**Kick-off: air-powered two-jaw clamping block**

Our customer runs automatically loaded machining centres and repairs its own workholding. It needs a stationary, self-centring clamping block, worked by compressed air, that grips parts on the machine table between robot visits. We plan 500 a year.

**Performance**
- 15 kN of grip, summed over both jaws, at 9 bar with the work held 16 mm above the jaw faces. Supply is 2 to 9 bar.
- 7 mm of travel per jaw, both in step, in 0.4 s or less at 6 bar.
- Clamping position repeats within 0.02 mm.
- Gripping from outside or inside, with top jaws up to 120 mm tall.
- 500,000 clampings between overhauls, in coolant and metal fines.

**Room**
- With the jaws open, at most 165 mm along the jaws, 180 mm across and 85 mm high, sensing included. Cables may run on over the table.
- At most 8 kg, so that one fitter can change it.

**Control**
- Two 24 V DC signals, "open" and "clamped". "Clamped" must stay off if the jaws close on nothing.
- The machine keeps the air on during cutting and stops if pressure drops.

**Interfaces**
- Table: four M8 threads on a 110 mm square. Two diagonal ones have 10 H7 counterbores, 7 mm deep.
- Air: G1/8 at one end of the jaw travel, or through the table.
- Existing top jaws: 1.5 mm x 60 degree serration, 8 mm cross tongue, M8 screws in two rows 48 mm apart, and a relief 30 mm wide and 2 mm deep along the middle.
- Grease guns for DIN 71412 A nipples. Greasing must not need the block unbolted.

**Service and making**
- Seals and worn pieces must come out on a bench with hand tools.
- We are a machine shop that cuts from bar and plate. No dies or patterns will be bought for this product, and one fitter assembles each block.

The designer's answer:

## What 15 kN in 85 mm of height asks for

Each jaw must press with 7.5 kN over 7 mm. At 9 bar, a cylinder acting directly on one jaw needs 7,500 / 0.9 = 8,330 mm², a 103 mm bore. That is taller than the whole block may be. The cylinder therefore lies flat under the jaws, and something must turn its vertical stroke through 90 degrees and multiply its force.

The second load case is the 120 mm top jaw. With 7.5 kN at its tip, 134 mm above the middle of the guide, the moment is about 1.0 kN m per jaw. This sets the guide.

## Turning a vertical push into grip

| Option | At the brief's limits | Verdict |
|---|---|---|
| One horizontal cylinder per jaw | 103 mm bore in 85 mm of height | doesn't fit |
| Central piston, 45 degree wedge | 7 mm piston travel, but only about 7.7 kN on both jaws before guide friction | half the grip |
| Central piston, self-locking wedge | below 5.7 degrees at a friction of 0.1, so 70 mm of piston travel | no height left |
| Central piston, 23 degree wedge | 16.5 mm of piston travel, but an estimated 14.7 kN late in the jaws' travel | just short |
| Central piston, 21.5 degree wedge | 18 mm of piston travel | chosen |

The chosen wedge doesn't lock itself. The machine keeps the air on and watches the pressure, but a burst hose would free the work while the cutter still turns. Protection against that is missed so far: each air line needs a pilot-operated check valve at the block, with a vent for repairs; room for them within the 165 mm has to be found.

The bore is 119 mm and the stem 25 mm. Closing force is 0.9 x π/4 x (119² - 25²) = 9.57 kN. Opening force is 10.0 kN, because the underside has no stem. Seals take an estimated 0.13 kN. With a friction of 0.1, each jaw is drawn with 4.72 / tan(21.5 + 5.7 degrees) = 9.2 kN. Its guide takes an estimated 1.15 kN when it grips 16 mm above the serration at mid stroke. That leaves 16.1 kN on the pair. The guide takes more as the wedge goes down, so some grip must be in hand here.

## One steel body for cylinder, guides and table

A separate cylinder barrel would need walls and seals inside the ring of table screws. Instead I bore the cylinder into the body from below. The body is 140 mm square and 71.8 mm high. The 138 mm cover recess leaves 3.8 mm to the 10 mm fitting bores.

An aluminium body would be lighter, but would need separate hard guides. Steel keeps to the 8 kg limit without them, at 7.4 kg before the check valves, so the jaws run directly in case-hardened, ground grooves.

The piston has two firm stops: its 70 mm pad meets the roof, and its hub meets the cover. The pad reaches past the 62 mm well above it, into thick metal.

## Wedge hooks and jaw slots

The wedge carries two inclined T-hooks, and each jaw has the matching slot. Inner flanks close the jaws and outer faces open them, so no springs are needed.

Each closing flank carries 4.72 / (sin 21.5 + 0.1 cos 21.5) = 10.3 kN. When fully closed, only the hook's upper 9.6 mm is still inside the jaw. Contact pressure is then 10,300 / (2 x 4.9 x 10.3) = 102 MPa. The hooks have 2 mm root radii, and a 3 mm relief is drilled along each ledge root in the jaw. I estimate peaks of 860 MPa at the hook roots, against about 1,130 MPa for the case at 500,000 cycles. This is still to be tested.

One M10 screw joins wedge and piston from above. At 62 N m its preload is about 62 / (0.2 x 0.010) = 31 kN, well over the 9.57 kN that pulls on it. It has 15.5 mm of thread in the aluminium stem, and the hole is blind, so it needs no seal.

## Guides for tall top jaws

Ribs 77 mm wide run in grooves under 6.3 mm lips, with 0.04 mm of vertical play. The groove corners have 1 mm radii because the lips bend about them. The ribs' tops fall by 0.04 mm over their outer 20 mm, so gripping from inside doesn't load the lips on an edge.

## Coolant, fines and grease

A centre strip bridges the jaws, and a strip on each jaw closes its slot. With the jaws open, 8.5 mm of each slot still lies uncovered beside the centre strip, so fines will reach the wedge's well. The stem seal therefore sits in a collar that rises 2.5 mm above the well floor, and two drains lead out through sintered filters.

Two galleries feed both jaws from nipples at the front and sides. The guard hides one side nipple, but the front one feeds the same gallery. Zigzag grooves under the ribs spread the grease, and drillings take it on to the hooks.

## Knowing that a part is really there

A pressure switch can't tell a gripped part from closed, empty jaws. A magnetic switch on the piston would be screened by the steel body. Two inductive switches read recesses in the jaw ribs instead, across a 0.3 mm gap. One reports the first 1 mm as open. The other sees a 3.8 mm land between two recesses and reports clamped from about 2 to 6 mm.

Empty jaws pass that land too, in about 0.33 x 4 / 7 = 0.19 s at 6 bar. The machine's control therefore accepts "clamped" only once it has stood for 1 s, but acts at once when it goes off.

Both slide by 4 mm either way for setting. Their elbow connectors point the 4.4 mm cables down under a sheet guard.

## Pieces, materials and processes

At 500 a year without dies, everything is cut from stock.

| Piece | Material | Process and what it asks of the shape |
|---|---|---|
| Body | 16MnCr5 | milled, case-hardened, ground, nickel-plated; run-outs for the wheel |
| Base jaws (2) | 16MnCr5 | milled, case-hardened, ground; reliefs in inner corners |
| Wedge | 16MnCr5 | turned, milled, case-hardened, ground |
| Piston | aluminium 7075-T6 | turned, hard anodised |
| Cover | C45 | turned, drilled, nickel-plated |
| Jaw strips (2), centre strip | C45 | milled, hardened, ground below, blackened |
| Retaining plate | C45 | milled, blackened |
| Counter-supports (2) | C45 | laser-cut, tapped |
| Guard | stainless 304 | laser-cut, bent with 1.5 mm inner radii |
| Screw plugs (4) | aluminium 6061-T6 | turned, slant milled, anodised |
| Fitting screws (2) | 42CrMo4 | turned, broached, tempered, ground |
| Badge | PET | laser-cut, bonded |

Seals, standard screws, nipples, port plugs, filters, switches and connectors are bought.

## Air ways

Each G1/8 front port meets an upright drilling beside the bore, and a notch joins that to its chamber. Two ports underneath serve tables with built-in air. All four are delivered plugged, and the fitter opens the pair that he uses.

## Assembly and repair

1. Fit plugs, nipples, filters and stem seal to the body.
2. Slide the jaws in from the ends and leave them 6.1 mm beyond open.
3. Lower the wedge; its hooks enter the slots and draw the jaws in.
4. Push the piston in from below, hold it with a face spanner and tighten the central screw. With the block on its side, one fitter reaches both.
5. Fit the cover with its 13 screws, then the strips, switches and guard.
6. Bolt the block to the table and push in the screw plugs.

Repair runs backwards, once both air chambers are vented, as the check valves, when fitted, will keep them under pressure. Two M5 threads in the wedge let it be pulled out.

## Check against the brief

| Target | Verdict |
|---|---|
| 15 kN at 9 bar | to be tested, because the friction of 0.1 is a guess: estimated 16.1 kN at mid stroke. At 6 mm a 23 degree wedge would give 14.7 kN; this one gives 14.7 x tan 28.7 / tan 27.2 = 15.7 kN, less 0.1 kN because it then pulls 1.1 mm lower, so 15.6 kN |
| 2 bar supply | to be tested; 2.1 kN on the piston against about 0.13 kN of seal friction |
| 7 mm per jaw, in step | in step: met, both on one wedge. 7 mm: met at nominal sizes, with the tolerances still to be checked; play in the hooks would leave a 7 mm wedge 0.06 mm short, so this one gives 18 x tan 21.5 - 0.06 / cos 21.5 = 7.03 mm |
| 0.4 s stroke | to be tested; planned at 18 / 55 = 0.33 s |
| 0.02 mm repeatability | to be tested; the wedge's 0.04 mm of play in its well can shift the centre by as much, so that fit must be closed to under 0.02 mm unless the wedge proves to seat on the same side each time |
| 120 mm top jaws, both ways | to be tested; guide peaks estimated at up to 960 MPa, and grip falls below 15 kN |
| 500,000 clampings | to be tested |
| 165 x 180 x 85 mm | met so far: 149 x 162.5 x 77.2 mm, without the check valves |
| 8 kg | met so far: 7.4 kg, without the check valves |
| Two signals, none when empty | two signals: met for gripping from outside; missed from inside, as neither switch reports the released jaws at their inner end, which needs a third switch or other recesses. None when empty: missed in passing at the switch, as "clamped" comes on between about 2 and 6 mm and goes off before the end; the control's 1 s delay covers the 0.19 s at 6 bar, and the slower stroke at 2 bar is to be tested |
| Table, air and top-jaw interfaces | met; four M8 screws on a 110 mm square, two with 10 f7 shoulders that reach 25 - 19.5 = 5.5 mm into the 7 mm counterbores; G1/8 in front; 1.5 mm x 60 degree serration, 8 mm cross groove, M8 rows 48 mm apart; the jaw strips are 27.9 mm wide and stand 1.5 mm proud, inside the 30 x 2 mm relief |
| Greasing in place | met, from the front |
| Bench repair with hand tools | met for seals, jaws, wedge and piston, with the block off the table; missed for worn guides, which are ground into the body. Would the buyer accept a spare body, with the other pieces moved over by hand? |

Two weak spots stay open. The stem seal has no wiper; if fines wear it out early in the endurance test, the collar must take one. And work that stops the jaws before about 2 mm or after 6 mm of travel isn't reported as clamped. Would the buyer set his top jaws so that work always stops them in between? If not, the recesses must change.

Grip also depends on good greasing, and a dry wedge could let the work fly out unnoticed. The endurance test must find the lowest grip between greasings; cutting forces are to be set by it, and the user checks it with a grip gauge.

The model that follows doesn't have the check valves yet. They, the lowest grip, the wedge's fit, the signal for inside gripping and the buyer's answers on the spare body and the top jaws must be settled before its release.

design.py (build123d, millimetres) builds the pieces and their assembly, and ends with product, the parts list, where each made piece names the folder of its shop programs. Its other words: bodies: what moves as one, the first standing still; joins: how the copies of a body hold; joints: a tree, each at 0 in the pose drawn; stops: copies that meet at the end of a range; couples: gears, screws, belts and cables; cables: drawn only; order: each copy with the way it comes from, and how far; show: about six seconds of the product at work; stands: false if it is held, hung or bolted down; mounted: what a wall, door or bench holds; hosted: borne by the machine named in part_of; part_of: the larger machine; carries: the load of its use; yearly: how many are made in a year; spec: the ratings, loads, sizes and flows of such a product; drives: what moves each axis; tools: tool points with their payload. Part 1 of 2:

FILE: design.py
"""Pneumatic self-centring clamping block, size 140, long stroke, with two inductive jaw switches.

X is the jaw travel (air ports at +X), the switches are at -Y, heights count from the body's underside.
The block stands open: piston up, jaws out.
"""
from math import atan, cos, degrees, radians, sin, tan

from build123d import *


# Body outside
SIZE, CORNER, HEIGHT = 140, 13, 71.8
HALF = SIZE / 2
UPRIGHT, LEAN = 29.3, 30
FLUTE_ZS, FLUTE_D, FLUTE_DEPTH = (14.2, 17.7, 21.2), 2, 0.7
EDGE_Y, EDGE_Z, EDGE_RUN, EDGE_D, EDGE_R = 47, 64.7, 79, 12, 1  # alignment edge
BADGE_L, BADGE_H, BADGE_T, BADGE_Z, BADGE_GAP = 43.6, 11, 1, 32, 0.2
BADGE_DEPTH = 1.2
ARROW_Z, ARROW_L, ARROW_GAP, ARROW_SHAFT, ARROW_HEAD = 24.7, 8.2, 0.7, (6.2, 2), 4  # the port marks: open, close
ARROW_LINE, ARROW_DEPTH = 0.3, 0.1

# Jaw guide
SLOT_W, GROOVE_W, KEEL_W = 68, 77.6, 40
GROOVE_R = 1  # the lips bend about the grooves' corners; the ribs' chamfers clear them
FLOOR_Z, RIB_Z, RIB_T = 41.7, 57.5, 8
PLAY = 0.04  # ground sliding fits

# Drive: 119 mm bore at 9 bar gives 9.57 kN closing, of which the seals take 0.13. At a friction of 0.1 the 21.5 degree wedge draws
# each jaw with 9.2 kN, and its guide takes 1.15 when it grips 16 mm above the serration at mid stroke: 16.1 kN on the two together
BORE_D, ROOF_Z, LIFT, STROKE = 119, 33.5, 18, 7.09  # the hooks' play takes 0.06 of the stroke
MOUTH_D, MOUTH_Z = 120, 9.5  # wider than the free piston seal, which so passes the lower air notch untouched
WEDGE_ANGLE = degrees(atan(STROKE / LIFT))
STEM_D, STEM_CORD, STEM_GROOVE_D, STEM_GROOVE_W, STEM_GROOVE_Z = 25, 2, 28.2, 2.5, 35.5
THROAT_D, THROAT_H, THROAT_ANGLE = 25.8, 1.6, 120  # under the stem's seal, it clears the stem's root
WELL_D, WELL_Z, WELL_RUNOUT_W = 62, 36.5, 3  # the wedge's guide
COLLAR_D, COLLAR_H = 33, 2.5  # lifts the stem's seal out of the gutter in which coolant and fines run to the drains
NOTCH_D, NOTCH_W, NOTCH_REACH, RUNOUT = 25, 1.5, 4.5, 0.3  # air ways into the bore, and its run-out for the wheel
LEAD_IN, BREAK, SEAL_RAMP = 0.4, 0.3, 30

# Wedge and the jaws' T-slots; thicknesses are square to the flanks
WEDGE_Z, WEDGE_H = 54.8, 15
FOOT_SIDE, FOOT_ROOM_R = 0.4, 1  # the way between the jaws for its foot, the round middle that runs in the well
HOOK_W, LEDGE_GAP, HOOK_T, LEDGE_T = 23, 12.7, 7, 8.3
HOOK_SIDE, CORE_GAP, HOOK_PLAY = 0.5, 0.3, 0.06
NECK_W, NECK_R = 8.5, 2  # the hooks' roots end inside the gap between the jaw's ledges
LEDGE_RELIEF_D, LEDGE_UNDERCUT = 3, 0.2  # rounds the ledges' roots, and the wheel runs out in it
FLANK_X, FLARE, FLARE_ANGLE = 18.7, 6, 30  # the closing flank where it meets the strip; the slot's flared mouth
PILOT_D, PILOT_H, HOOD_D = 16, 5, COLLAR_D + 1.5  # the hood is the recess that goes over the collar
PILOT_ROOT_D, HOOD_R = 16.3, 1  # in the hood the pilot stays as milled; the screw's seat bends about its radius
SEAT_H, SEAT_D, SEAT_HOLE, SEAT_CHAMFER = 6.5, 17, 10.5, 0.5  # the chamfer clears the 11.2 fillet under an ISO 4762 M10 head
ROOT_R, WEDGE_PULL, WEDGE_PULL_Y = 0.5, (5, 7.5, 4.2, 10), 22  # root radius, and the threads to pull it by

# Piston, from its hub's underside
HUB_D, HUB_H, RIM_T, PAD_D, AIR_GAP = 62, 4.4, 6.5, 70, 0.4  # hub and pad are its two stops
PISTON_D, STEM_NOSE = BORE_D - 0.2, (0.6, 1.5)
STEM_ROOT_R = 3  # the disc bends about it with 130 MPa at 9 bar
QUAD, QUAD_GROOVE_D, QUAD_GROOVE_W, QUAD_GROOVE_Z = 2.62, 114.6, 3.2, 6.3
STEM_PLAY, PILOT_PLAY = 0.08, 0.03
STEM_MOUTH = (PILOT_ROOT_D + 0.3, COLLAR_H + 0.2)  # with its chamfer it clears the pilot's root
STEM_THREAD = (10, 23.5, 8.5, 26)  # thread, its depth, tap drill, its depth
SPANNER_X, SPANNER_HOLE = 22.5, (5.1, 4.5)  # a face spanner with 5 mm pins holds it against the central screw

# Bottom cover
RECESS_D, FLANGE_Z, COVER_TOP = 138, 5, 8.2
COVER_PLAY = 0.2  # recess and mouth stay as quenched, and both pieces are plated
COVER_Z = 0.15  # set back, so that the block stands on its ground underside alone
SUMP_D, SUMP_Z = 66, 4.2  # takes the piston's hub
CORD, GLAND_DEPTH, GLAND_W, COVER_GLAND_Z = 1.5, 1.2, 2, 5.3  # O-ring glands of cover and screw plugs
COVER_PCD = 127.5
COVER_ANGLES = (20.5, 32.5, 65, 90, 115, 134, 180, -159.5, -134, -108, -72, -32.5, -20.5)
PULL_ANGLES = (54, -126)
GASKET_D, GASKET_BORE, GASKET_T, GASKET_SEAT_D, GASKET_SEAT = 7, 4, 1, 7.5, 0.8
COVER_THREAD = (5, 9, 4.2, 10.5)

# Air ports: G1/8 to ISO 228 in front, M4 for a face seal underneath
G18, G18_PITCH, G18_DRILL = 9.728, 0.907, 8.8
PORT_Y, PORT_Z, SPOT_D, SPOT_DEPTH = 44, 13.2, 18, 5.3
PORT_THREAD = (G18, 8.5, G18_DRILL, 10)
RISER_X, PASSAGE_D, FEED_D, RISER_TOPS = 46.8, 4, 5, (PORT_Z + 1, ROOF_Z + 0.5)
PLUG_HEAD_D, PLUG_HEAD_T, PLUG_THREAD_L, PLUG_RING_T = 14, 3, 8, 1

# Grease and drains
GALLERY_Y, GALLERY_Z = 38, 40.7
CUP_D, CUP_MOUTH, CUP_DEPTH = 16.5, 20.6, 9.6  # round each nipple
NIPPLE_THREAD, NIPPLE_L = (6, 7, 5, 8.5), 5.5
SIDE_NIPPLE_X, SIDE_NIPPLE_Z, LINK_D, LINK_Z = 37.8, 47.5, 2.5, 41.5  # the guard covers one; the front nipple feeds the same gallery
GALLERY_MEET, GALLERY_D, STOPPER_L, STOPPER_THREAD = 3.5, 5.5, 8, (8, 10, 7, 11.5)  # drilled from both ends and stopped at the rear
BRANCH_X, BRANCH_D, BRANCH_LEAN = 44, 3.5, 30  # to the jaws' guides
GREASE_X = -51.7
DRAIN_Y, DRAIN_Z, DRAIN_D, DRAIN_END, PURGE_X = 26, 38.4, 4.5, -13, -58.6
FILTER_Z, FILTER_SPOT_D, FILTER_SPOT_DEPTH, FILTER_L = 37.1, 13, 2.5, 5
FILTER_THREAD = (G18, 6.5, G18_DRILL, 8)
SPARE_PORTS = ((63, 12), (64, 0), (63, -12), (-63, 12), (-63, -12))
FED_PORTS = ((GREASE_X, GALLERY_Y), (GREASE_X, -GALLERY_Y), (PURGE_X, DRAIN_Y))
FED_TOPS = (GALLERY_Z, GALLERY_Z, DRAIN_Z)
AIR_PORTS = ((RISER_X, 0), (RISER_X, PORT_Y))
RISERS = ((RISER_X, -PORT_Y), (RISER_X, PORT_Y))
FRONT_MARKS, COVER_MARKS = ((-PORT_Y, ARROW_Z), (PORT_Y, ARROW_Z)), [(y - 12.5, x) for x, y in AIR_PORTS]
GASKETS = SPARE_PORTS + FED_PORTS + RISERS

# Mounting face: four M8 on a 110 square, two of them 10 f7 fitting screws; two dowel bores 8 H7
BOLT, BOLT_SEAT_Z, BOLT_L, BOLT_HEAD_D, BOLT_HEAD_H, BOLT_HOLE = 55, 19.5, 35, 13, 8, 9
PLAIN_BOLTS, FIT_BOLTS = ((BOLT, BOLT), (-BOLT, -BOLT)), ((BOLT, -BOLT), (-BOLT, BOLT))
FIT_D, FIT_PLAY, FIT_L, FIT_THREAD_L, FIT_KEY, FIT_KEY_DEPTH = 10, 0.02, 25, 8.1, 6, 4.5
FIT_RELIEF_L = 2  # for the wheel, under the head
DOWELS, DOWEL_D, DOWEL_DEPTH = ((46, 63), (-46, -63)), 8, 12
CAP_BORE, CAP_PLAY = 15, 0.1
CAP_SEAT_D, CAP_SEAT_L, CAP_GLAND_Z = 14, 10, 3  # the plug's ring passes the slanted mouth free, and grips in this seat
CAP_VENT = (2, 24.5)  # the plug only keeps chips out, and trapped air would lift it
CAP_Z = BOLT_SEAT_Z + BOLT_HEAD_H
CAP_THREAD, CAP_PULL = (4, 4.5, 3.3, 5.8), (0, -2)  # to pull the plug by, a little down its slant
BASE_Z = BOLT_L - BOLT_SEAT_Z  # the screws' tips are on the floor

# Base jaw, as it stands open. Top jaws mate with serration 1.5 x 60 degrees, or tongue and groove
JAW_END, JAW_L, JAW_W, RIB_W, KEEL_Z = 74.5, 65, 67.6, 77, 42.2
JAW_START = JAW_END - JAW_L
PAD_X, APRON_Z, JAW_TOP = 19, 71.6, 75.7
TOOTH_PITCH, TOOTH_DEPTH, TOOTH_ANGLE = 1.5, 1.05, 60  # ground after hardening; one pitch runs through both pads of a row
CROSS_X, CROSS_W, CROSS_Z = 46.5, 8, 72.5
ROW_Y, HOLE_PITCH, JAW_SINK = 24, 10, (8.6, 1.2)
JAW_THREAD, CROSS_THREAD, STRIP_THREAD = (8, 12, 6.8, 14.5), (6, 8.5, 5, 11), (6, 9.5, 5, 11.5)
RIB_CHAMFER, RELIEF_D = 0.7, 1.5
RIB_EASE, RIB_EASE_L = 0.04, 20  # the ribs' tops fall toward the outer end, so that gripping from inside doesn't load the lips on an edge
ZIGZAG_X, ZIGZAG_STEP, ZIGZAG_LEGS, ZIGZAG_YS, ZIGZAG_W, ZIGZAG_DEPTH = 24, 6, 7, (33.5, 23.5), 2, 0.6  # grease grooves under the ribs; closing, their inner ends feed the wedge's guide
HOOK_RISER_D, HOOK_FEED_Y, HOOK_FEED_Z = 2.2, 28.5, 68  # from them up
HOOK_FEED_D, HOOK_FEED_END, HOOK_FEED_THREAD = 2.5, 8, (3, 4.5)  # and across to the closing flank
FLAG_DEPTH, FLAG_D = 2.2, 6
FLAGS = ((-1, 26.3, 34), (1, 18.5, 21.7), (1, 31.3, 34))  # recesses in the ribs that the switches read: side, from, to

# Strips
STRIP_W, STRIP_Z, STRIP_T, STRIP_PLAY, STRIP_BEVEL, STRIP_SCREW_X = 28, 70.2, 7, 0.1, 2, 44.5
STRIP_SEAT_D, STRIP_SEAT_DEPTH, STRIP_HOLE = 11, 4.6, 6.6
BRIDGE_W, BRIDGE_T, BRIDGE_BEVEL, BRIDGE_SCREW_Y, BRIDGE_HOLE, BRIDGE_SINK = 21, 2.6, 2.3, 39.7, 4.5, 8.5
BRIDGE_END_BEVEL, BRIDGE_SINK_RIM = 0.9, 0.25
BRIDGE_SCREW_L, BRIDGE_THREAD = 6, (4, 4.8, 3.3, 7.9)  # the thread ends above the groove's corner, which only the plain drilling crosses
COVER_HOLE, COVER_SINK, COVER_SINK_RIM = 5.5, 9.5, 0.6
SUNK_HEADS = {4: (7.5, 2.2), 5: (9.3, 2.7)}  # diameter and height

# Switches, their plate and guard
SWITCH_X, SWITCH_Z, SWITCH_GAP, SWITCH_TRAVEL = 22.5, 60.5, 0.3, 8
BARREL_L, TAIL_D, TAIL_L, SOCKET_L = 23, 6.5, 7, 7
PLATE_L, PLATE_H, PLATE_T, PLATE_Y, PLATE_GAP, PLATE_HOLE = 77.6, 11.6, 6.4, 46, 0.1, 5.5
PLATE_SLOT, WINDOW_H = 5.3, 5.6
SUPPORT_L, SUPPORT_H, SUPPORT_T, SUPPORT_GAP = 12, 8, 5, 0.3
GUARD_W, GUARD_H, GUARD_T, GUARD_R, GUARD_Y, GUARD_LIP_Y, GUARD_CORNER = 81.6, 22.6, 1.5, 1.5, 92.5, 47.8, 3
GUARD_TOP = SWITCH_Z + PLATE_H / 2 + GUARD_T
GUARD_NOTCH_W, GUARD_NOTCH_Y, TAB_W, TAB_Z = 28, 56.1, 19, 55.3
ELBOW_Y, ELBOW_W, ELBOW_WAIST, ELBOW_DROP, ELBOW_NECK, CABLE_D = 86.6, 8.5, 9.5, 22.3, 5.5, 4.4


def side_y(z):
    """Half the body's width at height z of the leaning side."""
    return HALF - (z - UPRIGHT) * tan(radians(LEAN))


def flank_x(n, z):
    """Where the plane that lies n beyond the closing flank passes height z, with the jaws open."""
    return FLANK_X + n / cos(radians(WEDGE_ANGLE)) + (STRIP_Z - z) * STROKE / LIFT


def on_circle(angles):
    return [(COVER_PCD / 2 * cos(radians(a)), COVER_PCD / 2 * sin(radians(a))) for a in angles]


def mirrored(half):
    return [*half, *[(-u, v) for u, v in reversed(half)]]


def facing(origin, normal):
    return Plane(origin, x_dir=(0, 1, 0) if normal[0] else (1, 0, 0), z_dir=normal).location


SIDES = (-1, 1)
GUIDE = [(side_y(HEIGHT), HEIGHT), (SLOT_W / 2, HEIGHT), (SLOT_W / 2, RIB_Z + RIB_T), (GROOVE_W / 2, RIB_Z + RIB_T), (GROOVE_W / 2, RIB_Z),
         (KEEL_W / 2, RIB_Z), (KEEL_W / 2, FLOOR_Z)]
GROOVE_CORNERS = mirrored([(GROOVE_W / 2, RIB_Z), (GROOVE_W / 2, RIB_Z + RIB_T)])
COVER_SCREWS, PULL_HOLES = on_circle(COVER_ANGLES), on_circle(PULL_ANGLES)
ELBOW_REACH = ELBOW_Y - RIB_W / 2 - SWITCH_GAP - BARREL_L - TAIL_L
PISTON_Z = SUMP_Z + LIFT
PISTON_H = WEDGE_Z + COLLAR_H - PISTON_Z
COLLAR_Z = WELL_Z + COLLAR_H
THROAT_MOUTH = THROAT_D + 2 * THROAT_H * tan(radians(THROAT_ANGLE / 2))
CAP_H = UPRIGHT + (HALF - BOLT + CAP_BORE / 2) / tan(radians(LEAN)) - CAP_Z
CAP_FACE = facing((0, 0, UPRIGHT + (HALF - BOLT) / tan(radians(LEAN)) - CAP_Z), (0, -cos(radians(LEAN)), sin(radians(LEAN))))
FRONT_NIPPLES = [facing((HALF, s * GALLERY_Y, GALLERY_Z), (1, 0, 0)) for s in SIDES]
SIDE_NIPPLES = [facing((SIDE_NIPPLE_X, s * side_y(SIDE_NIPPLE_Z), SIDE_NIPPLE_Z), (0, s * cos(radians(LEAN)), sin(radians(LEAN)))) for s in SIDES]
FRONT_PORTS = [facing((HALF - SPOT_DEPTH, s * PORT_Y, PORT_Z), (1, 0, 0)) for s in SIDES]
DRAINS = [facing((FILTER_SPOT_DEPTH - HALF, s * DRAIN_Y, FILTER_Z), (-1, 0, 0)) for s in SIDES]
STOPPERS = [facing((-HALF, s * GALLERY_Y, GALLERY_Z), (-1, 0, 0)) for s in SIDES]
NOTCHES = [tuple(Vector(p).normalized() * (MOUTH_D / 2 + NOTCH_REACH - NOTCH_D / 2) + (0, 0, z - NOTCH_W)) for p, z in zip(RISERS, (MOUTH_Z, ROOF_Z))]
JAW_HOLES = [(CROSS_X + k * HOLE_PITCH, s * ROW_Y) for s in SIDES for k in (-2, -1, 1, 2)]
TOOTH_GAP_W = 2 * TOOTH_DEPTH * tan(radians(TOOTH_ANGLE / 2))
TOOTH_LINES = [PAD_X + k * TOOTH_PITCH for k in range(round((JAW_END - PAD_X) / TOOTH_PITCH) + 1)]
TOOTH_GAPS = [x for x in TOOTH_LINES if abs(x - CROSS_X) > (CROSS_W - TOOTH_GAP_W) / 2]
HOOK_FEED_X = flank_x(0, HOOK_FEED_Z)
ZIGZAG = [(HOOK_FEED_X, HOOK_FEED_Y), *[(ZIGZAG_X + k * ZIGZAG_STEP, ZIGZAG_YS[k % 2]) for k in range(ZIGZAG_LEGS + 1)]]
HOOK_FEEDS = [facing((HOOK_FEED_X, s * JAW_W / 2, HOOK_FEED_Z), (0, s, 0)) for s in SIDES]
# On the closing flank: x square to it toward the jaw's end, z up along the slot
FLANK = Location((FLANK_X, 0, STRIP_Z), (0, -WEDGE_ANGLE, 0))
LEDGE_RELIEFS = [(LEDGE_RELIEF_D / 2 - LEDGE_UNDERCUT, s * (HOOK_W / 2 + HOOK_SIDE)) for s in SIDES]


def lathe_profile(*points):
    """Half section through the Z axis, from (radius, z) points; a third number rounds that corner."""
    with BuildSketch(Plane.XZ) as profile:
        Polygon(*[p[:2] for p in points], align=None)
        for r, z, radius in (p for p in points if len(p) == 3):
            fillet(profile.vertices().sort_by_distance((r, z))[0], radius)
    return profile.sketch


def drilling(*sizes, mouth=0.0, mouth_angle=90, point=140):
    """What a stepped hole takes away below z = 0: diameter, depth, diameter, depth, ..."""
    steps = list(zip(sizes[::2], sizes[1::2]))
    top = -mouth / tan(radians(mouth_angle / 2))
    points = [(0, 0), (sizes[0] / 2 + mouth, 0)] if mouth else [(0, 0)]
    for d, depth in steps:
        points += [(d / 2, top), (d / 2, -depth)]
        top = -depth
    with BuildPart() as hole:
        revolve(lathe_profile(*points, (0, top - sizes[-2] / 2 * tan(radians(90 - point / 2)))), Axis.Z)
    return hole.part


def drill(places, *sizes, **form):
    cutter = drilling(*sizes, **form)
    with Locations(*places):
        add(cutter, mode=Mode.SUBTRACT)


def from_below(points, z=0):
    return [facing((x, y, z), (0, 0, -1)) for x, y in points]


def arrows(opening, closing):
    """Outlines of four arrows: two apart about the first point, two together about the second."""
    shaft_l, shaft_w = ARROW_SHAFT
    half = [(0, shaft_w / 2), (shaft_l, shaft_w / 2), (shaft_l, ARROW_HEAD / 2)]
    shape = [*half, (ARROW_L, 0), *[(u, -v) for u, v in reversed(half)]]
    return [[(x + way * (ARROW_GAP + (u if apart else ARROW_L - u)), y + v) for u, v in shape]
            for (x, y), apart in ((opening, True), (closing, False)) for way in SIDES]


def track(points, width, plane):
    """What a round cutter sweeps along a line of points."""
    with BuildSketch(plane) as swept:
        for a, b in zip(points, points[1:]):
            SlotCenterPoint((Vector(a) + Vector(b)) / 2, b, width)
    return swept.sketch


def tooth_gaps(plane, places):
    with BuildSketch(plane) as gaps, Locations(*[(u, JAW_TOP) for u in places]):
        Polygon((0, -TOOTH_DEPTH), (TOOTH_GAP_W / 2, 0), (-TOOTH_GAP_W / 2, 0), align=None)
    return gaps.sketch


def six_lobe(across, z):
    """The ISO 10664 recess, across its points."""
    with BuildSketch(Plane.XY.offset(z)) as recess:
        Circle(across / 2)
        with PolarLocations(0.56 * across, 6):
            Circle(0.2 * across, mode=Mode.SUBTRACT)
    return recess.sketch


def make_body():
    front = Plane.YZ.offset(HALF)
    with BuildPart() as body:
        with BuildSketch(Plane.YZ) as section:
            Polygon(*mirrored([(HALF, 0), (HALF, UPRIGHT), *GUIDE]), align=None)
            fillet([section.vertices().sort_by_distance(corner)[0] for corner in GROOVE_CORNERS], GROOVE_R)
            with Locations(*[(s * (HALF + FLUTE_D / 2 - FLUTE_DEPTH), z) for s in SIDES for z in FLUTE_ZS]):
                Circle(FLUTE_D / 2, mode=Mode.SUBTRACT)
        extrude(amount=HALF, both=True)
        with BuildSketch() as footprint:
            Rectangle(SIZE, SIZE)
            chamfer(footprint.vertices(), CORNER)
        extrude(amount=HEIGHT, mode=Mode.INTERSECT)
        chamfer(body.faces().filter_by(Axis.X).edges(), BREAK)  # it leads the jaws in, too

        # cover recess, cylinder, stem gland in its collar, and the wedge's well
        mouth, bore, stem, well, ramp = MOUTH_D / 2, BORE_D / 2, STEM_D / 2, WELL_D / 2, tan(radians(SEAL_RAMP))
        revolve(lathe_profile(
            (0, 0), (RECESS_D / 2, 0), (RECESS_D / 2, FLANGE_Z), (mouth + LEAD_IN, FLANGE_Z), (mouth, FLANGE_Z + LEAD_IN / ramp),
            (mouth, MOUTH_Z), (bore, MOUTH_Z + (mouth - bore) / ramp), (bore, ROOF_Z - NOTCH_W), (bore + RUNOUT, ROOF_Z - NOTCH_W), (bore + RUNOUT, ROOF_Z),
            (THROAT_MOUTH / 2, ROOF_Z), (THROAT_D / 2, ROOF_Z + THROAT_H), (THROAT_D / 2, STEM_GROOVE_Z), (STEM_GROOVE_D / 2, STEM_GROOVE_Z),
            (STEM_GROOVE_D / 2, STEM_GROOVE_Z + STEM_GROOVE_W), (stem, STEM_GROOVE_Z + STEM_GROOVE_W), (stem, COLLAR_Z),
            (COLLAR_D / 2, COLLAR_Z), (COLLAR_D / 2, WELL_Z, ROOT_R), (well + RUNOUT, WELL_Z), (well + RUNOUT, WELL_Z + WELL_RUNOUT_W),
            (well, WELL_Z + WELL_RUNOUT_W), (well, RIB_Z - LEAD_IN), (well + LEAD_IN, RIB_Z), (0, RIB_Z)), Axis.Z, mode=Mode.SUBTRACT)
        drill(from_below(COVER_SCREWS, FLANGE_Z), *COVER_THREAD)

        # mounting
        for bolts, hole in ((PLAIN_BOLTS, BOLT_HOLE), (FIT_BOLTS, FIT_D)):
            drill([(x, y, HEIGHT) for x, y in bolts], CAP_BORE, HEIGHT - CAP_Z - CAP_SEAT_L, point=2 * SEAL_RAMP)
            drill([(x, y, HEIGHT) for x, y in bolts], CAP_SEAT_D, HEIGHT - BOLT_SEAT_Z, hole, HEIGHT)
        drill(from_below(DOWELS), DOWEL_D, DOWEL_DEPTH, mouth=LEAD_IN)

        # air
        drill([port * Pos(Z=SPOT_DEPTH) for port in FRONT_PORTS], SPOT_D, SPOT_DEPTH, mouth=LEAD_IN, point=180)
        drill(FRONT_PORTS, *PORT_THREAD)
        drill(FRONT_PORTS, FEED_D, HALF - SPOT_DEPTH - RISER_X)
        for riser, top in zip(RISERS, RISER_TOPS):
            drill(from_below([riser], FLANGE_Z), PASSAGE_D, top - FLANGE_Z)
        with Locations(*NOTCHES):
            Cylinder(NOTCH_D / 2, NOTCH_W, align=(Align.CENTER, Align.CENTER, Align.MIN), mode=Mode.SUBTRACT)

        # grease
        drill(FRONT_NIPPLES + SIDE_NIPPLES, CUP_D, CUP_DEPTH, mouth=(CUP_MOUTH - CUP_D) / 2, mouth_angle=60, point=180)
        drill([cup * Pos(Z=-CUP_DEPTH) for cup in SIDE_NIPPLES], *NIPPLE_THREAD)
        drill([cup * Pos(Z=-CUP_DEPTH) for cup in FRONT_NIPPLES], *NIPPLE_THREAD[:3], HALF - CUP_DEPTH - GALLERY_MEET)
        drill(STOPPERS, *STOPPER_THREAD)
        drill(STOPPERS, GALLERY_D, HALF + GALLERY_MEET)
        drill([facing((SIDE_NIPPLE_X, s * HALF, LINK_Z), (0, s, 0)) for s in SIDES], LINK_D, HALF - GALLERY_Y, point=180)
        branch = (RIB_Z + BRANCH_D - GALLERY_Z) / cos(radians(BRANCH_LEAN))
        ledges = [Location((0, s * GALLERY_Y, GALLERY_Z), (s * BRANCH_LEAN, 0, 0)) * Pos(Z=branch) for s in SIDES]
        drill([ledge * Pos(X=s * BRANCH_X) for ledge in ledges for s in SIDES], BRANCH_D, branch, point=180)
        for port, top in zip(FED_PORTS, FED_TOPS):
            drill(from_below([port], FLANGE_Z), PASSAGE_D, top - FLANGE_Z)

        # drains
        drill([drain * Pos(Z=FILTER_SPOT_DEPTH) for drain in DRAINS], FILTER_SPOT_D, FILTER_SPOT_DEPTH, mouth=LEAD_IN, point=180)
        drill(DRAINS, *FILTER_THREAD)
        drill([Pos(Z=DRAIN_Z - FILTER_Z) * drain for drain in DRAINS], DRAIN_D, HALF - FILTER_SPOT_DEPTH + DRAIN_END)

        # alignment edge, and the pocket and windows of the switches
        with BuildPart(mode=Mode.SUBTRACT) as edge:
            with BuildSketch(Plane.XY.offset(EDGE_Z)), Locations((0, -EDGE_Y - EDGE_D / 2)):
                SlotCenterToCenter(EDGE_RUN, EDGE_D)
            extrude(amount=HEIGHT - EDGE_Z)
            fillet(edge.edges().group_by(Axis.Z)[0], EDGE_R)
        with BuildSketch(Plane.XZ.offset(PLATE_Y)), Locations((0, SWITCH_Z)):
            SlotOverall(PLATE_L + 2 * PLATE_GAP, PLATE_H + 2 * PLATE_GAP)
        extrude(amount=HALF - PLATE_Y, mode=Mode.SUBTRACT)
        with BuildSketch(Plane.XZ.offset(PLATE_Y)), Locations(*[(s * SWITCH_X, SWITCH_Z) for s in SIDES]):
            SlotCenterToCenter(SWITCH_TRAVEL, WINDOW_H)
        extrude(amount=SLOT_W / 2 - PLATE_Y, mode=Mode.SUBTRACT)
        drill([facing((0, -PLATE_Y, SWITCH_Z), (0, -1, 0))], 5, PLATE_Y - SLOT_W / 2)
        drill([(0, s * BRIDGE_SCREW_Y, HEIGHT) for s in SIDES], *BRIDGE_THREAD, mouth=LEAD_IN, point=180)

        # badge pocket and port marks
        with BuildSketch(front), Locations((0, BADGE_Z)):
            SlotOverall(BADGE_L + 2 * BADGE_GAP, BADGE_H + 2 * BADGE_GAP)
        extrude(amount=-BADGE_DEPTH, mode=Mode.SUBTRACT)
        chamfer(body.edges(Select.LAST).group_by(Axis.X)[-1], BREAK)
        for arrow in arrows(*FRONT_MARKS):
            extrude(track([*arrow, arrow[0]], ARROW_LINE, front), ARROW_DEPTH, dir=(-1, 0, 0), mode=Mode.SUBTRACT)
    return body.part


def make_base_jaw():
    keel, rib, top, c = (KEEL_W - PLAY) / 2, RIB_W / 2, RIB_Z + RIB_T - PLAY, RIB_CHAMFER
    with BuildPart() as jaw:
        with BuildSketch(Plane.YZ.offset(JAW_START)):
            Polygon(*mirrored([(keel - c, KEEL_Z), (keel, KEEL_Z + c), (keel, RIB_Z), (rib - c, RIB_Z), (rib, RIB_Z + c), (rib, top - c),
                               (rib - c, top), (JAW_W / 2, top), (JAW_W / 2, JAW_TOP)]), align=None)
            with Locations(*mirrored([(keel, RIB_Z), (JAW_W / 2, top)])):
                Circle(RELIEF_D / 2, mode=Mode.SUBTRACT)
        extrude(amount=JAW_L)
        for s in SIDES:
            with BuildSketch(Plane.XZ.offset(s * JAW_W / 2)):
                Polygon((JAW_END - RIB_EASE_L, top), (JAW_END, top - RIB_EASE), (JAW_END, top), align=None)
            extrude(amount=s * RIB_T, mode=Mode.SUBTRACT)

        # serration, with the teeth's ends bevelled
        extrude(tooth_gaps(Plane.XZ, TOOTH_GAPS), rib, both=True, mode=Mode.SUBTRACT)
        extrude(tooth_gaps(Plane.YZ, [s * w / 2 for s in SIDES for w in (STRIP_W, JAW_W)]), JAW_END, mode=Mode.SUBTRACT)

        # the apron that runs under the centre strip, cross groove and the strip's seat
        with BuildSketch(Plane.XZ):
            with Locations((PAD_X, APRON_Z)):
                Rectangle(PAD_X, STRIP_T, align=(Align.MAX, Align.MIN))
            with Locations((CROSS_X, CROSS_Z)):
                Rectangle(CROSS_W, STRIP_T, align=(Align.CENTER, Align.MIN))
        extrude(amount=rib, both=True, mode=Mode.SUBTRACT)
        with BuildSketch(Plane.YZ), Locations((0, STRIP_Z)):
            Rectangle(STRIP_W, STRIP_T, align=(Align.CENTER, Align.MIN))
        extrude(amount=JAW_END, mode=Mode.SUBTRACT)

        # the inclined T-slot, and along it from top to keel the way of the wedge's foot; the ribs keep their whole length
        slot, neck, room = HOOK_W / 2 + HOOK_SIDE, LEDGE_GAP / 2, WELL_D / 2 + FOOT_SIDE
        half = [(HOOK_T, slot), (0, slot), (0, neck), (FLARE - LEDGE_T, neck), (-LEDGE_T, neck + FLARE * tan(radians(FLARE_ANGLE))), (-LEDGE_T, room), (-JAW_L, room)]
        with BuildSketch(Plane(FLANK)) as way:
            Polygon(*half, *[(n, -y) for n, y in reversed(half)], align=None)
            fillet([way.vertices().sort_by_distance((-LEDGE_T, s * room))[0] for s in SIDES], FOOT_ROOM_R)
            with Locations(*LEDGE_RELIEFS):
                Circle(LEDGE_RELIEF_D / 2)
        extrude(amount=JAW_L, both=True, mode=Mode.SUBTRACT)

        drill([(x, y, JAW_TOP) for x, y in JAW_HOLES], *JAW_SINK)
        drill([(x, y, JAW_TOP) for x, y in JAW_HOLES], *JAW_THREAD)
        drill([(CROSS_X, s * ROW_Y, CROSS_Z) for s in SIDES], *CROSS_THREAD, mouth=BREAK)
        drill([(STRIP_SCREW_X, 0, STRIP_Z)], *STRIP_THREAD, mouth=BREAK)

        # grease ways, and the switches' recesses
        for s in SIDES:
            extrude(track([(x, s * y) for x, y in ZIGZAG], ZIGZAG_W, Plane.XY.offset(RIB_Z)), ZIGZAG_DEPTH, dir=(0, 0, 1), mode=Mode.SUBTRACT)
        drill(from_below([(HOOK_FEED_X, s * HOOK_FEED_Y) for s in SIDES], RIB_Z), HOOK_RISER_D, HOOK_FEED_Z - RIB_Z)
        drill(HOOK_FEEDS, *HOOK_FEED_THREAD, HOOK_FEED_D, JAW_W / 2 - HOOK_FEED_END, point=118)
        for s, *ends in FLAGS:
            flag = [(x, s * (rib - FLAG_DEPTH + FLAG_D / 2)) for x in ends]
            extrude(track(flag, FLAG_D, Plane.XY.offset(RIB_Z)), RIB_T, dir=(0, 0, 1), mode=Mode.SUBTRACT)
    return jaw.part


def make_wedge():
    foot, pilot, tip = (WELL_D - PLAY) / 2, (PILOT_D - PILOT_PLAY) / 2, COLLAR_H - PILOT_H
    core, inner, outer = -LEDGE_T - CORE_GAP, HOOK_PLAY / 2, HOOK_T - HOOK_PLAY / 2
    with BuildPart() as wedge:
        revolve(lathe_profile((0, tip), (pilot - LEAD_IN, tip), (pilot, tip + LEAD_IN), (pilot, 0), (PILOT_ROOT_D / 2, 0), (PILOT_ROOT_D / 2, COLLAR_H, HOOD_R),
                              (HOOD_D / 2, COLLAR_H, HOOD_R), (HOOD_D / 2, 0), (foot - LEAD_IN, 0), (foot, LEAD_IN), (foot, WEDGE_H), (0, WEDGE_H)), Axis.Z)

        # what is cut away round each hook, along its flanks
        half = [(outer, HOOK_W / 2), (inner, HOOK_W / 2), (inner, NECK_W / 2), (core, NECK_W / 2), (core, WELL_D), (foot, WELL_D)]
        for turn in (0, 180):
            with BuildSketch(Plane(Pos(Z=-WEDGE_Z) * Rot(Z=turn) * FLANK)) as waste:
                Polygon(*half, *[(n, -y) for n, y in reversed(half)], align=None)
                fillet(waste.vertices().filter_by_position(Axis.Y, -NECK_W / 2 - 0.01, NECK_W / 2 + 0.01), NECK_R)
            extrude(amount=WELL_D, both=True, mode=Mode.SUBTRACT)
        drill([(0, 0, WEDGE_H)], SEAT_D, WEDGE_H - SEAT_H, SEAT_HOLE, WEDGE_H + PILOT_H)
        fillet(wedge.edges(Select.LAST).filter_by_position(Axis.Z, SEAT_H - 0.01, SEAT_H + 0.01).sort_by(SortBy.LENGTH)[-1], ROOT_R)
        drill([(0, 0, SEAT_H)], SEAT_HOLE, SEAT_H, mouth=SEAT_CHAMFER)
        drill([(0, s * WEDGE_PULL_Y, WEDGE_H) for s in SIDES], *WEDGE_PULL)
    return wedge.part


def make_piston():
    rim, stem, top = PISTON_D / 2, (STEM_D - STEM_PLAY) / 2, HUB_H + RIM_T
    groove, pad = QUAD_GROOVE_Z, top + AIR_GAP
    with BuildPart() as piston:
        revolve(lathe_profile(
            (0, 0), (HUB_D / 2, 0), (HUB_D / 2 + HUB_H, HUB_H), (rim - LEAD_IN, HUB_H), (rim, HUB_H + LEAD_IN),
            (rim, groove), (QUAD_GROOVE_D / 2, groove), (QUAD_GROOVE_D / 2, groove + QUAD_GROOVE_W), (rim, groove + QUAD_GROOVE_W),
            (rim, top - LEAD_IN), (rim - LEAD_IN, top), (PAD_D / 2 + AIR_GAP, top), (PAD_D / 2, pad), (stem, pad, STEM_ROOT_R),
            (stem, PISTON_H - STEM_NOSE[1]), (stem - STEM_NOSE[0], PISTON_H), (0, PISTON_H)), Axis.Z)
        drill([(0, 0, PISTON_H)], *STEM_MOUTH, PILOT_D, PILOT_H + 0.5, *STEM_THREAD, mouth=HOOD_R)
        drill(from_below([(s * SPANNER_X, 0) for s in SIDES]), *SPANNER_HOLE, point=118)
    return piston.part


def make_cover():
    flange, spigot, gland = (RECESS_D - COVER_PLAY) / 2, (MOUTH_D - COVER_PLAY) / 2, MOUTH_D / 2 - GLAND_DEPTH
    with BuildPart() as cover:
        revolve(lathe_profile(
            (0, COVER_Z), (flange, COVER_Z), (flange, FLANGE_Z - BREAK), (flange - BREAK, FLANGE_Z), (spigot, FLANGE_Z), (spigot, COVER_GLAND_Z), (gland, COVER_GLAND_Z),
            (gland, COVER_GLAND_Z + GLAND_W), (spigot, COVER_GLAND_Z + GLAND_W), (spigot, COVER_TOP - BREAK), (spigot - BREAK, COVER_TOP),
            (SUMP_D / 2 + COVER_TOP - SUMP_Z, COVER_TOP), (SUMP_D / 2, SUMP_Z), (0, SUMP_Z)), Axis.Z)
        drill(from_below(COVER_SCREWS), COVER_HOLE, FLANGE_Z)
        drill(from_below(COVER_SCREWS, COVER_Z), COVER_SINK, COVER_SINK_RIM, point=90)
        drill(from_below(SPARE_PORTS + FED_PORTS), 5, FLANGE_Z)
        drill(from_below([*AIR_PORTS, *PULL_HOLES]), 4, COVER_TOP)
        drill([(x, y, FLANGE_Z) for x, y in GASKETS], GASKET_SEAT_D, GASKET_SEAT, point=180)
        for arrow in arrows(*COVER_MARKS):
            extrude(track([*arrow, arrow[0]], ARROW_LINE, Plane.YX), COVER_Z + ARROW_DEPTH, dir=(0, 0, 1), mode=Mode.SUBTRACT)
    return cover.part


def make_jaw_strip():
    with BuildPart() as strip:
        with BuildSketch(Plane.XZ):
            Polygon((PAD_X, 0), (JAW_END, 0), (JAW_END, STRIP_T - LEAD_IN), (JAW_END - LEAD_IN, STRIP_T), (PAD_X + STRIP_BEVEL, STRIP_T),
                    (PAD_X, STRIP_T - STRIP_BEVEL), align=None)
        extrude(amount=STRIP_W, both=True)
        with BuildSketch(Plane.YZ) as section:
            Rectangle(STRIP_W - STRIP_PLAY, STRIP_T, align=(Align.CENTER, Align.MIN))
            chamfer(section.vertices().group_by(Axis.Y)[-1], LEAD_IN)
        extrude(amount=JAW_END, mode=Mode.INTERSECT)
        with BuildSketch() as plan:
            Rectangle(JAW_END, STRIP_W - STRIP_PLAY, align=(Align.MIN, Align.CENTER))
            chamfer(plan.vertices().group_by(Axis.X)[-1], BREAK)
        extrude(amount=STRIP_T, mode=Mode.INTERSECT)
        drill([(STRIP_SCREW_X, 0, STRIP_T)], STRIP_SEAT_D, STRIP_SEAT_DEPTH, STRIP_HOLE, STRIP_T, mouth=BREAK)
    return strip.part


def make_centre_strip():
    with BuildPart() as strip:
        with BuildSketch(Plane.XZ) as section:
            Rectangle(BRIDGE_W, BRIDGE_T, align=(Align.CENTER, Align.MIN))
            chamfer(section.vertices().group_by(Axis.Y)[-1], BRIDGE_BEVEL)
        extrude(amount=HALF, both=True)
        with BuildSketch(Plane.YZ) as side:
            Rectangle(2 * side_y(HEIGHT), BRIDGE_T, align=(Align.CENTER, Align.MIN))
            chamfer(side.vertices().group_by(Axis.Y)[-1], BRIDGE_END_BEVEL)
        extrude(amount=BRIDGE_W, both=True, mode=Mode.INTERSECT)
        screws = [(0, s * BRIDGE_SCREW_Y, BRIDGE_T) for s in SIDES]
        drill(screws, BRIDGE_HOLE, BRIDGE_T)
        drill(screws, BRIDGE_SINK, BRIDGE_SINK_RIM, point=90)
    return strip.part


def make_retaining_plate():
    """Its back, with the recesses of the counter-supports, is z = 0."""
    with BuildPart() as plate:
        with BuildSketch():
            SlotOverall(PLATE_L, PLATE_H)
            Circle(PLATE_HOLE / 2, mode=Mode.SUBTRACT)
            with GridLocations(2 * SWITCH_X, 0, 2, 1):
                SlotCenterToCenter(SWITCH_TRAVEL, PLATE_SLOT, mode=Mode.SUBTRACT)
        extrude(amount=PLATE_T)
        with BuildSketch(), GridLocations(2 * SWITCH_X, 0, 2, 1):
            SlotOverall(SUPPORT_L + SWITCH_TRAVEL + SUPPORT_GAP, SUPPORT_H + SUPPORT_GAP)
        extrude(amount=SUPPORT_T + SUPPORT_GAP, mode=Mode.SUBTRACT)
    return plate.part


def make_counter_support():
    with BuildPart() as support:
        with BuildSketch():
            SlotOverall(SUPPORT_L, SUPPORT_H)
            Circle(5 / 2, mode=Mode.SUBTRACT)
        extrude(amount=SUPPORT_T)
    return support.part


def make_guard():
    """Its cheeks bear on the body's leaning side, so that a hand on the roof doesn't bend the tab."""
    outer, low, tab_y = GUARD_R + GUARD_T, GUARD_TOP - GUARD_H, PLATE_Y + PLATE_T
    knee = GUARD_TOP - outer
    with BuildPart() as guard:
        with BuildSketch(Plane.XZ):
            for inset, mode in ((0, Mode.ADD), (GUARD_T, Mode.SUBTRACT)):
                RectangleRounded(GUARD_W - 2 * inset, 2 * (GUARD_TOP - inset), outer - inset, mode=mode)
            Rectangle(GUARD_W - 2 * outer, 2 * GUARD_TOP, mode=Mode.SUBTRACT)
        extrude(amount=GUARD_Y)
        with BuildSketch(Plane.YZ) as cheek:
            Polygon((-GUARD_Y, low), (-side_y(low), low), (-side_y(knee), knee), (-side_y(knee), GUARD_TOP),
                    (-GUARD_Y, GUARD_TOP), align=None)
            fillet(cheek.vertices().group_by(Axis.Y)[0], GUARD_CORNER)
        extrude(amount=GUARD_W, both=True, mode=Mode.INTERSECT)
        with BuildSketch(Plane.XY.offset(GUARD_TOP)) as roof:
            with Locations((0, -GUARD_LIP_Y)):
                Rectangle(GUARD_W - 2 * outer, GUARD_Y - GUARD_LIP_Y, align=(Align.CENTER, Align.MAX))
                Rectangle(GUARD_NOTCH_W, GUARD_NOTCH_Y - GUARD_LIP_Y, align=(Align.CENTER, Align.MAX), mode=Mode.SUBTRACT)
            fillet(roof.vertices().filter_by_position(Axis.Y, -GUARD_NOTCH_Y - 1, 0), GUARD_R)
        extrude(amount=-GUARD_T)

        # the tab that the plate's screw holds
        with BuildSketch(Plane.YZ):
            for inset, mode in ((0, Mode.ADD), (GUARD_T, Mode.SUBTRACT)):
                with Locations((-tab_y - inset, GUARD_TOP - inset)):
                    RectangleRounded(GUARD_H, GUARD_H, outer - inset, align=(Align.MAX, Align.MAX), mode=mode)
            with Locations((-GUARD_NOTCH_Y, TAB_Z)):
                Rectangle(GUARD_H, GUARD_H, align=(Align.MIN, Align.MIN), mode=Mode.INTERSECT)
        extrude(amount=TAB_W / 2, both=True)
        drill([facing((0, -tab_y, SWITCH_Z), (0, 1, 0))], PLATE_HOLE, GUARD_T)
    return guard.part


def make_screw_plug():
    """As it sits on the -Y side; its slant is flush with the body."""
    r, spigot, gland = (CAP_BORE - CAP_PLAY) / 2, (CAP_SEAT_D - CAP_PLAY) / 2, CAP_SEAT_D / 2 - GLAND_DEPTH
    with BuildPart() as plug:
        revolve(lathe_profile(
            (0, 0), (spigot - LEAD_IN, 0), (spigot, LEAD_IN), (spigot, CAP_GLAND_Z), (gland, CAP_GLAND_Z), (gland, CAP_GLAND_Z + GLAND_W),
            (spigot, CAP_GLAND_Z + GLAND_W), (spigot, CAP_SEAT_L), (r, CAP_SEAT_L + r - spigot), (r, CAP_H), (0, CAP_H)), Axis.Z)
        split(bisect_by=Plane(CAP_FACE), keep=Keep.BOTTOM)
        drill([CAP_FACE * Pos(CAP_PULL)], *CAP_THREAD, mouth=LEAD_IN)
        drill(from_below([(0, 0)]), *CAP_VENT)
    return plug.part


def make_fitting_screw():
    head, shoulder = BOLT_HEAD_D / 2, (FIT_D - FIT_PLAY) / 2
    with BuildPart() as screw:
        revolve(lathe_profile(
            (0, -BOLT_L), (3.2, -BOLT_L), (4, 0.8 - BOLT_L), (4, -FIT_L), (shoulder - LEAD_IN, -FIT_L), (shoulder, LEAD_IN - FIT_L),
            (shoulder, -FIT_RELIEF_L), (shoulder - RUNOUT, -FIT_RELIEF_L), (shoulder - RUNOUT, 0),
            (head, 0), (head, BOLT_HEAD_H - 0.7), (head - 0.7, BOLT_HEAD_H), (0, BOLT_HEAD_H)), Axis.Z)
        drill([(0, 0, BOLT_HEAD_H)], FIT_KEY + 0.1, FIT_KEY_DEPTH + 0.5)
        with BuildSketch(Plane.XY.offset(BOLT_HEAD_H)):
            RegularPolygon(FIT_KEY / 2, 6, major_radius=False)
        extrude(amount=-FIT_KEY_DEPTH, mode=Mode.SUBTRACT)
    return screw.part


def make_badge():
    with BuildPart() as badge:
        with BuildSketch():
            SlotOverall(BADGE_L, BADGE_H)
        extrude(amount=BADGE_T)
    return badge.part


# Bought parts

def make_cap_screw(d, length, head, key):
    with BuildPart() as screw:
        revolve(lathe_profile((0, -length), (d / 2 - 0.6, -length), (d / 2, 0.6 - length), (d / 2, 0), (head / 2, 0), (head / 2, 0.9 * d),
                              (head / 2 - 0.09 * d, d), (0, d)), Axis.Z)
        with BuildSketch(Plane.XY.offset(d)):
            RegularPolygon(key / 2, 6, major_radius=False)
        extrude(amount=-0.55 * d, mode=Mode.SUBTRACT)
    return screw.part


def make_sunk_screw(d, length, lobes):
    head, height = SUNK_HEADS[d]
    with BuildPart() as screw:
        revolve(lathe_profile((0, -length), (0.4 * d, -length), (d / 2, 0.1 * d - length), (d / 2, -height), (head / 2, (head - d) / 2 - height),
                              (head / 2, 0), (0, 0)), Axis.Z)
        extrude(six_lobe(lobes, 0), -0.3 * d, mode=Mode.SUBTRACT)
    return screw.part


def make_strip_screw():
    with BuildPart() as screw:
        revolve(lathe_profile((0, -10), (2.4, -10), (3, -9.4), (3, 0), (5, 0), (5, 4), (4.6, 4.4), (0, 4.4)), Axis.Z)
        extrude(six_lobe(5.6, 4.4), -2.5, mode=Mode.SUBTRACT)
    return screw.part


def make_set_screw(d, length):
    with BuildPart() as screw:
        revolve(lathe_profile((0, -length), (0.38 * d, -length), (d / 2, 0.12 * d - length), (d / 2, 0), (0, 0)), Axis.Z)
        with BuildSketch():
            RegularPolygon(d / 4, 6, major_radius=False)
        extrude(amount=-0.39 * d, mode=Mode.SUBTRACT)
    return screw.part


def make_washer(bore, outside, thickness):
    with BuildPart() as washer:
        with BuildSketch():
            Circle(outside / 2)
            Circle(bore / 2, mode=Mode.SUBTRACT)
        extrude(amount=thickness)
    return washer.part


def make_switch_nut():
    with BuildPart() as nut:
        with BuildSketch():
            RegularPolygon(4, 6, major_radius=False)
        extrude(amount=2.5)
        revolve(lathe_profile((2.5, 0), (3.9, 0), (4.7, 0.5), (4.7, 2), (3.9, 2.5), (2.5, 2.5)), Axis.Z, mode=Mode.INTERSECT)
    return nut.part


def make_o_ring(bore, cord):
    with BuildPart() as ring:
        Torus((bore + cord) / 2, cord / 2)
    return ring.part


def make_piston_seal():
    with BuildPart() as seal:
        with BuildSketch(Plane.XZ), Locations(((QUAD_GROOVE_D + BORE_D) / 4, 0)):
            RectangleRounded(QUAD, QUAD, 0.5)
            with PolarLocations(QUAD / 2 + 0.7, 4):
                Circle(1, mode=Mode.SUBTRACT)
        revolve(axis=Axis.Z)
    return seal.part


def make_grease_nipple():
    """Conical head to DIN 71412 A, for a standard grease gun."""
    with BuildPart() as nipple:
        with BuildSketch(Plane.XZ):
            with BuildLine():
                Polyline((2.1, 9.5), (0.9, 9.5), (0.9, 8.5), (0, 8.5), (0, -NIPPLE_L), (2.5, -NIPPLE_L), (3, 0.5 - NIPPLE_L), (3, 0), (3.45, 0), (3.45, 2.5), (2.3, 4.4), (2.3, 5.2))
                ThreePointArc((2.3, 5.2), (3.25, 7.2), (2.1, 9.5))
            make_face()
        revolve(axis=Axis.Z)
        with BuildSketch():
            RegularPolygon(3.5, 6, major_radius=False)
        extrude(amount=2.5)
    return nipple.part


def make_port_plug():
    head = PLUG_HEAD_D / 2
    with BuildPart() as plug:
        revolve(lathe_profile((0, -PLUG_THREAD_L), (G18 / 2 - 0.6, -PLUG_THREAD_L), (G18 / 2, 0.6 - PLUG_THREAD_L), (G18 / 2, 0), (head, 0),
                              (head, PLUG_HEAD_T - LEAD_IN), (head - LEAD_IN, PLUG_HEAD_T), (0, PLUG_HEAD_T)), Axis.Z)
        with BuildSketch(Plane.XY.offset(PLUG_HEAD_T)):
            RegularPolygon(2.5, 6, major_radius=False)
        extrude(amount=-5, mode=Mode.SUBTRACT)
    return plug.part


def make_drain_filter():
    with BuildPart() as sinter:
        revolve(lathe_profile((0, -FILTER_L), (G18 / 2 - 0.6, -FILTER_L), (G18 / 2, 0.6 - FILTER_L), (G18 / 2, 0), (5.6, 0), (5.6, 1.5), (5.1, 2), (0, 2)), Axis.Z)
        with BuildSketch(Plane.XY.offset(2)):
            RegularPolygon(2.5, 6, major_radius=False)
        extrude(amount=-3, mode=Mode.SUBTRACT)
    return sinter.part


def make_switch():
    """Its sensing face is z = 0; the plug is M8, three poles, to IEC 61076-2-104."""
    tail = BARREL_L + TAIL_L
    with BuildPart() as switch:
        revolve(lathe_profile((0, 0), (2.5, 0), (2.5, BARREL_L), (TAIL_D / 2, BARREL_L), (TAIL_D / 2, tail), (4, tail), (4, tail + SOCKET_L),
                              (2.8, tail + SOCKET_L), (2.8, tail + 1), (0, tail + 1)), Axis.Z)
        with BuildSketch(Plane.XY.offset(tail + 1)), PolarLocations(1.7, 3, angular_range=270):
            Circle(0.5)
        extrude(amount=5)
    return switch.part

def make_elbow():
    """The origin is where the switch's axis (Y) meets the cable's (Z)."""
    half, reach = ELBOW_W / 2, ELBOW_REACH
    with BuildPart() as elbow:
        with BuildSketch(Plane.XZ), Locations((0, -ELBOW_WAIST / 2)):
            SlotCenterToCenter(ELBOW_WAIST, ELBOW_W, rotation=90)
        extrude(amount=half, both=True)
        fillet(elbow.faces().sort_by(Axis.Y)[0].edges(), 1)
        revolve(lathe_profile((0, -ELBOW_WAIST), (half - 0.1, -ELBOW_WAIST), (6, 1), (6, half), (0, half)), Axis.Z, mode=Mode.INTERSECT)
        revolve(lathe_profile((0, -ELBOW_WAIST), (half - 0.1, -ELBOW_WAIST), (3.4, 3 - ELBOW_DROP), (3.4, -ELBOW_DROP), (CABLE_D / 2, -ELBOW_DROP),
                              (CABLE_D / 2, 2 - ELBOW_DROP), (0, 2 - ELBOW_DROP)), Axis.Z)
        with BuildSketch(Plane.ZX):
            Circle(3.5)
        extrude(amount=half + ELBOW_NECK)
        with BuildSketch(Plane.ZX.offset(half + ELBOW_NECK)):  # coupling nut
            Circle(4.85)
            with PolarLocations(5.3, 12):
                Circle(0.7, mode=Mode.SUBTRACT)
        extrude(amount=reach - half - ELBOW_NECK - 0.5)
        with BuildSketch(Plane.ZX.offset(reach - SOCKET_L)):
            Circle(4)
        extrude(amount=SOCKET_L, mode=Mode.SUBTRACT)
    return elbow.part


def at(x=0, y=0, z=0, turn=0):
    """A place in the product, with z from the body's underside."""
    return Location((x, y, BASE_Z + z), (0, 0, turn))


def on_side(x, y):
    """On the switches' level, y from the centre, looking out of the -Y side."""
    return at() * facing((x, -y, SWITCH_Z), (0, -1, 0))


def sunk(d, sink):
    """How far a countersunk head lies under the rim of its 90 degree cone."""
    return (sink - d) / 2 - SUNK_HEADS[d][1]


def point(x, y, z):
    return [x, y, BASE_Z + z]


def copies(name, count):
    return [f"{name}-{k + 1}" for k in range(count)]


def thread(d, pitch, start, end, male=True):
    return {"male": male, "d": d, "pitch": pitch, "from": [0, 0, start], "to": [0, 0, end]}


def put(names, way, travel, **more):
    return {"put": [names] if isinstance(names, str) else names, "from": list(way), "travel": travel, **more}


if __name__ == "__main__":
    jaw, jaw_strip, strip_screw = make_base_jaw(), make_jaw_strip(), make_strip_screw()
    cover_screw, bridge_screw = make_sunk_screw(5, 12, 4.5), make_sunk_screw(4, BRIDGE_SCREW_L, 3.95)
    port_screw, air_screw, jaw_screw, gallery_plug = make_set_screw(5, 4), make_set_screw(4, 4), make_set_screw(3, 3), make_set_screw(8, STOPPER_L)
    gasket, plug_ring, washer = make_washer(GASKET_BORE, GASKET_D, GASKET_T), make_washer(10, 14, PLUG_RING_T), make_washer(5.3, 10, 1)
    nipple, port_plug, drain_filter = make_grease_nipple(), make_port_plug(), make_drain_filter()
    mounting_screw, fitting_screw = make_cap_screw(8, BOLT_L, BOLT_HEAD_D, 6), make_fitting_screw()
    screw_plug, cap_ring = make_screw_plug(), make_o_ring(11.5, CORD)
    support, switch, nut, elbow = make_counter_support(), make_switch(), make_switch_nut(), make_elbow()
    assembly = Compound(children=[
        at() * make_body(),  # Body-1
        *[at(turn=a) * jaw for a in (0, 180)],  # Base jaw
        *[at(z=STRIP_Z, turn=a) * jaw_strip for a in (0, 180)],  # Jaw strip
        *[at(-s * STRIP_SCREW_X, 0, STRIP_Z + STRIP_T - STRIP_SEAT_DEPTH) * strip_screw for s in SIDES],  # Jaw strip screw
        *[at(turn=a) * mouth * Pos(Z=-BREAK) * jaw_screw for a in (0, 180) for mouth in HOOK_FEEDS],  # Jaw set screw
        at(z=WEDGE_Z) * make_wedge(),  # Wedge-1
        at(z=WEDGE_Z + SEAT_H) * make_cap_screw(10, 25, 16, 8),  # Central screw-1
        at(z=PISTON_Z) * make_piston(),  # Piston-1
        at(z=PISTON_Z + QUAD_GROOVE_Z + QUAD_GROOVE_W / 2) * make_piston_seal(),  # Piston seal-1
        at(z=STEM_GROOVE_Z + STEM_GROOVE_W / 2) * make_o_ring(STEM_D, STEM_CORD),  # Stem seal-1
        at() * make_cover(),  # Cover-1
        at(z=COVER_GLAND_Z + GLAND_W / 2) * make_o_ring(117, CORD),  # Cover O-ring-1
        *[at(x, y, FLANGE_Z - GASKET_SEAT) * gasket for x, y in GASKETS],  # Flat gasket
        *[at() * place * cover_screw for place in from_below(COVER_SCREWS, COVER_Z + COVER_SINK_RIM + sunk(5, COVER_SINK))],  # Cover screw
        *[at() * place * port_screw for place in from_below(SPARE_PORTS + FED_PORTS, COVER_Z)],  # Port set screw
        *[at() * place * air_screw for place in from_below(AIR_PORTS, COVER_Z)],  # Air port set screw
        at(z=HEIGHT) * make_centre_strip(),  # Centre strip-1
        *[at(0, s * BRIDGE_SCREW_Y, HEIGHT + BRIDGE_T - BRIDGE_SINK_RIM - sunk(4, BRIDGE_SINK)) * bridge_screw for s in SIDES],  # Centre strip screw
        *[at() * cup * Pos(Z=-CUP_DEPTH) * nipple for cup in FRONT_NIPPLES + SIDE_NIPPLES],  # Grease nipple
        *[at() * port * plug_ring for port in FRONT_PORTS],  # Sealing ring
        *[at() * port * Pos(Z=PLUG_RING_T) * port_plug for port in FRONT_PORTS],  # Port plug
        *[at() * drain * drain_filter for drain in DRAINS],  # Drain filter
        *[at() * mouth * Pos(Z=-BREAK) * gallery_plug for mouth in STOPPERS],  # Gallery plug
        at() * facing((HALF - BADGE_DEPTH, 0, BADGE_Z), (1, 0, 0)) * make_badge(),  # Badge-1
        *[at(x, y, BOLT_SEAT_Z) * mounting_screw for x, y in PLAIN_BOLTS],  # Mounting screw
        *[at(x, y, BOLT_SEAT_Z) * fitting_screw for x, y in FIT_BOLTS],  # Fitting screw
        *[at(x, y, CAP_Z, 180 * (y > 0)) * screw_plug for x, y in PLAIN_BOLTS + FIT_BOLTS],  # Screw plug
        *[at(x, y, CAP_Z + CAP_GLAND_Z + GLAND_W / 2) * cap_ring for x, y in PLAIN_BOLTS + FIT_BOLTS],  # Plug O-ring
        on_side(0, PLATE_Y) * make_retaining_plate(),  # Retaining plate-1
        *[on_side(s * SWITCH_X, PLATE_Y + SUPPORT_GAP) * support for s in SIDES],  # Counter-support
        *[on_side(s * SWITCH_X, RIB_W / 2 + SWITCH_GAP) * switch for s in SIDES],  # Inductive switch
        *[on_side(s * SWITCH_X, PLATE_Y + PLATE_T) * washer for s in SIDES],  # Switch washer
        *[on_side(s * SWITCH_X, PLATE_Y + PLATE_T + 1) * nut for s in SIDES],  # Switch nut
        *[at(s * SWITCH_X, -ELBOW_Y, SWITCH_Z) * elbow for s in SIDES],  # Elbow connector
        at() * make_guard(),  # Guard-1
        on_side(0, PLATE_Y + PLATE_T + GUARD_T) * make_cap_screw(5, 14, 8.5, 4),  # Plate screw-1
    ])

UP, DOWN, FRONT, REAR, NEAR, FAR = (0, 0, 1), (0, 0, -1), (1, 0, 0), (-1, 0, 0), (0, -1, 0), (0, 1, 0)
CASE_STEEL, ALLOY = "case-hardening steel 16MnCr5", "aluminium 7075-T6"
BLACK = {"finish": "blackened steel", "material": "steel"}
NBR = {"finish": "black rubber", "material": "rubber NBR"}
BAR_MAX, CLOSING, OPENING, GRIP = 9, 9570, 10010, 15000  # the piston's newtons at that pressure, and the sum of both jaws'
CABLE_WAY = (((0, -ELBOW_Y, SWITCH_Z - ELBOW_DROP + 1), DOWN), ((0, -95, 13), (0, -0.7, -0.7)), ((0.3, -125, 2.6), (0.1, -1, -0.05)),
             ((5, -155, CABLE_D / 2), (0.15, -1, 0)))  # x from the switch; it ends lying on the table

product = {
    "name": "Pneumatic two-jaw clamping block 140, long stroke, with inductive jaw sensing",
    "yearly": 500,
    "pieces": {
        "Body": {"folder": "body", "material": CASE_STEEL, "finish": "nickel"},
        "Base jaw": {"folder": "base_jaw", "material": CASE_STEEL, "finish": "steel"},
        "Wedge": {"folder": "wedge", "material": CASE_STEEL, "finish": "blackened steel"},
        "Piston": {"folder": "piston", "material": ALLOY, "finish": "anodised aluminium"},
        "Cover": {"folder": "cover", "material": "steel C45", "finish": "nickel"},
        "Jaw strip": {"folder": "jaw_strip", "material": "steel C45", "finish": "blackened steel"},
        "Centre strip": {"folder": "centre_strip", "material": "steel C45", "finish": "blackened steel"},
        "Retaining plate": {"folder": "retaining_plate", "material": "steel C45", "finish": "blackened steel"},
        "Counter-support": {"folder": "counter_support", "material": "steel C45", "finish": "blackened steel",
                            "threads": [thread(5, 0.5, 0, SUPPORT_T, male=False)]},
        "Guard": {"folder": "guard", "material": "stainless steel 304", "finish": "stainless steel"},
        "Screw plug": {"folder": "screw_plug", "material": "aluminium 6061-T6", "finish": "black anodised"},
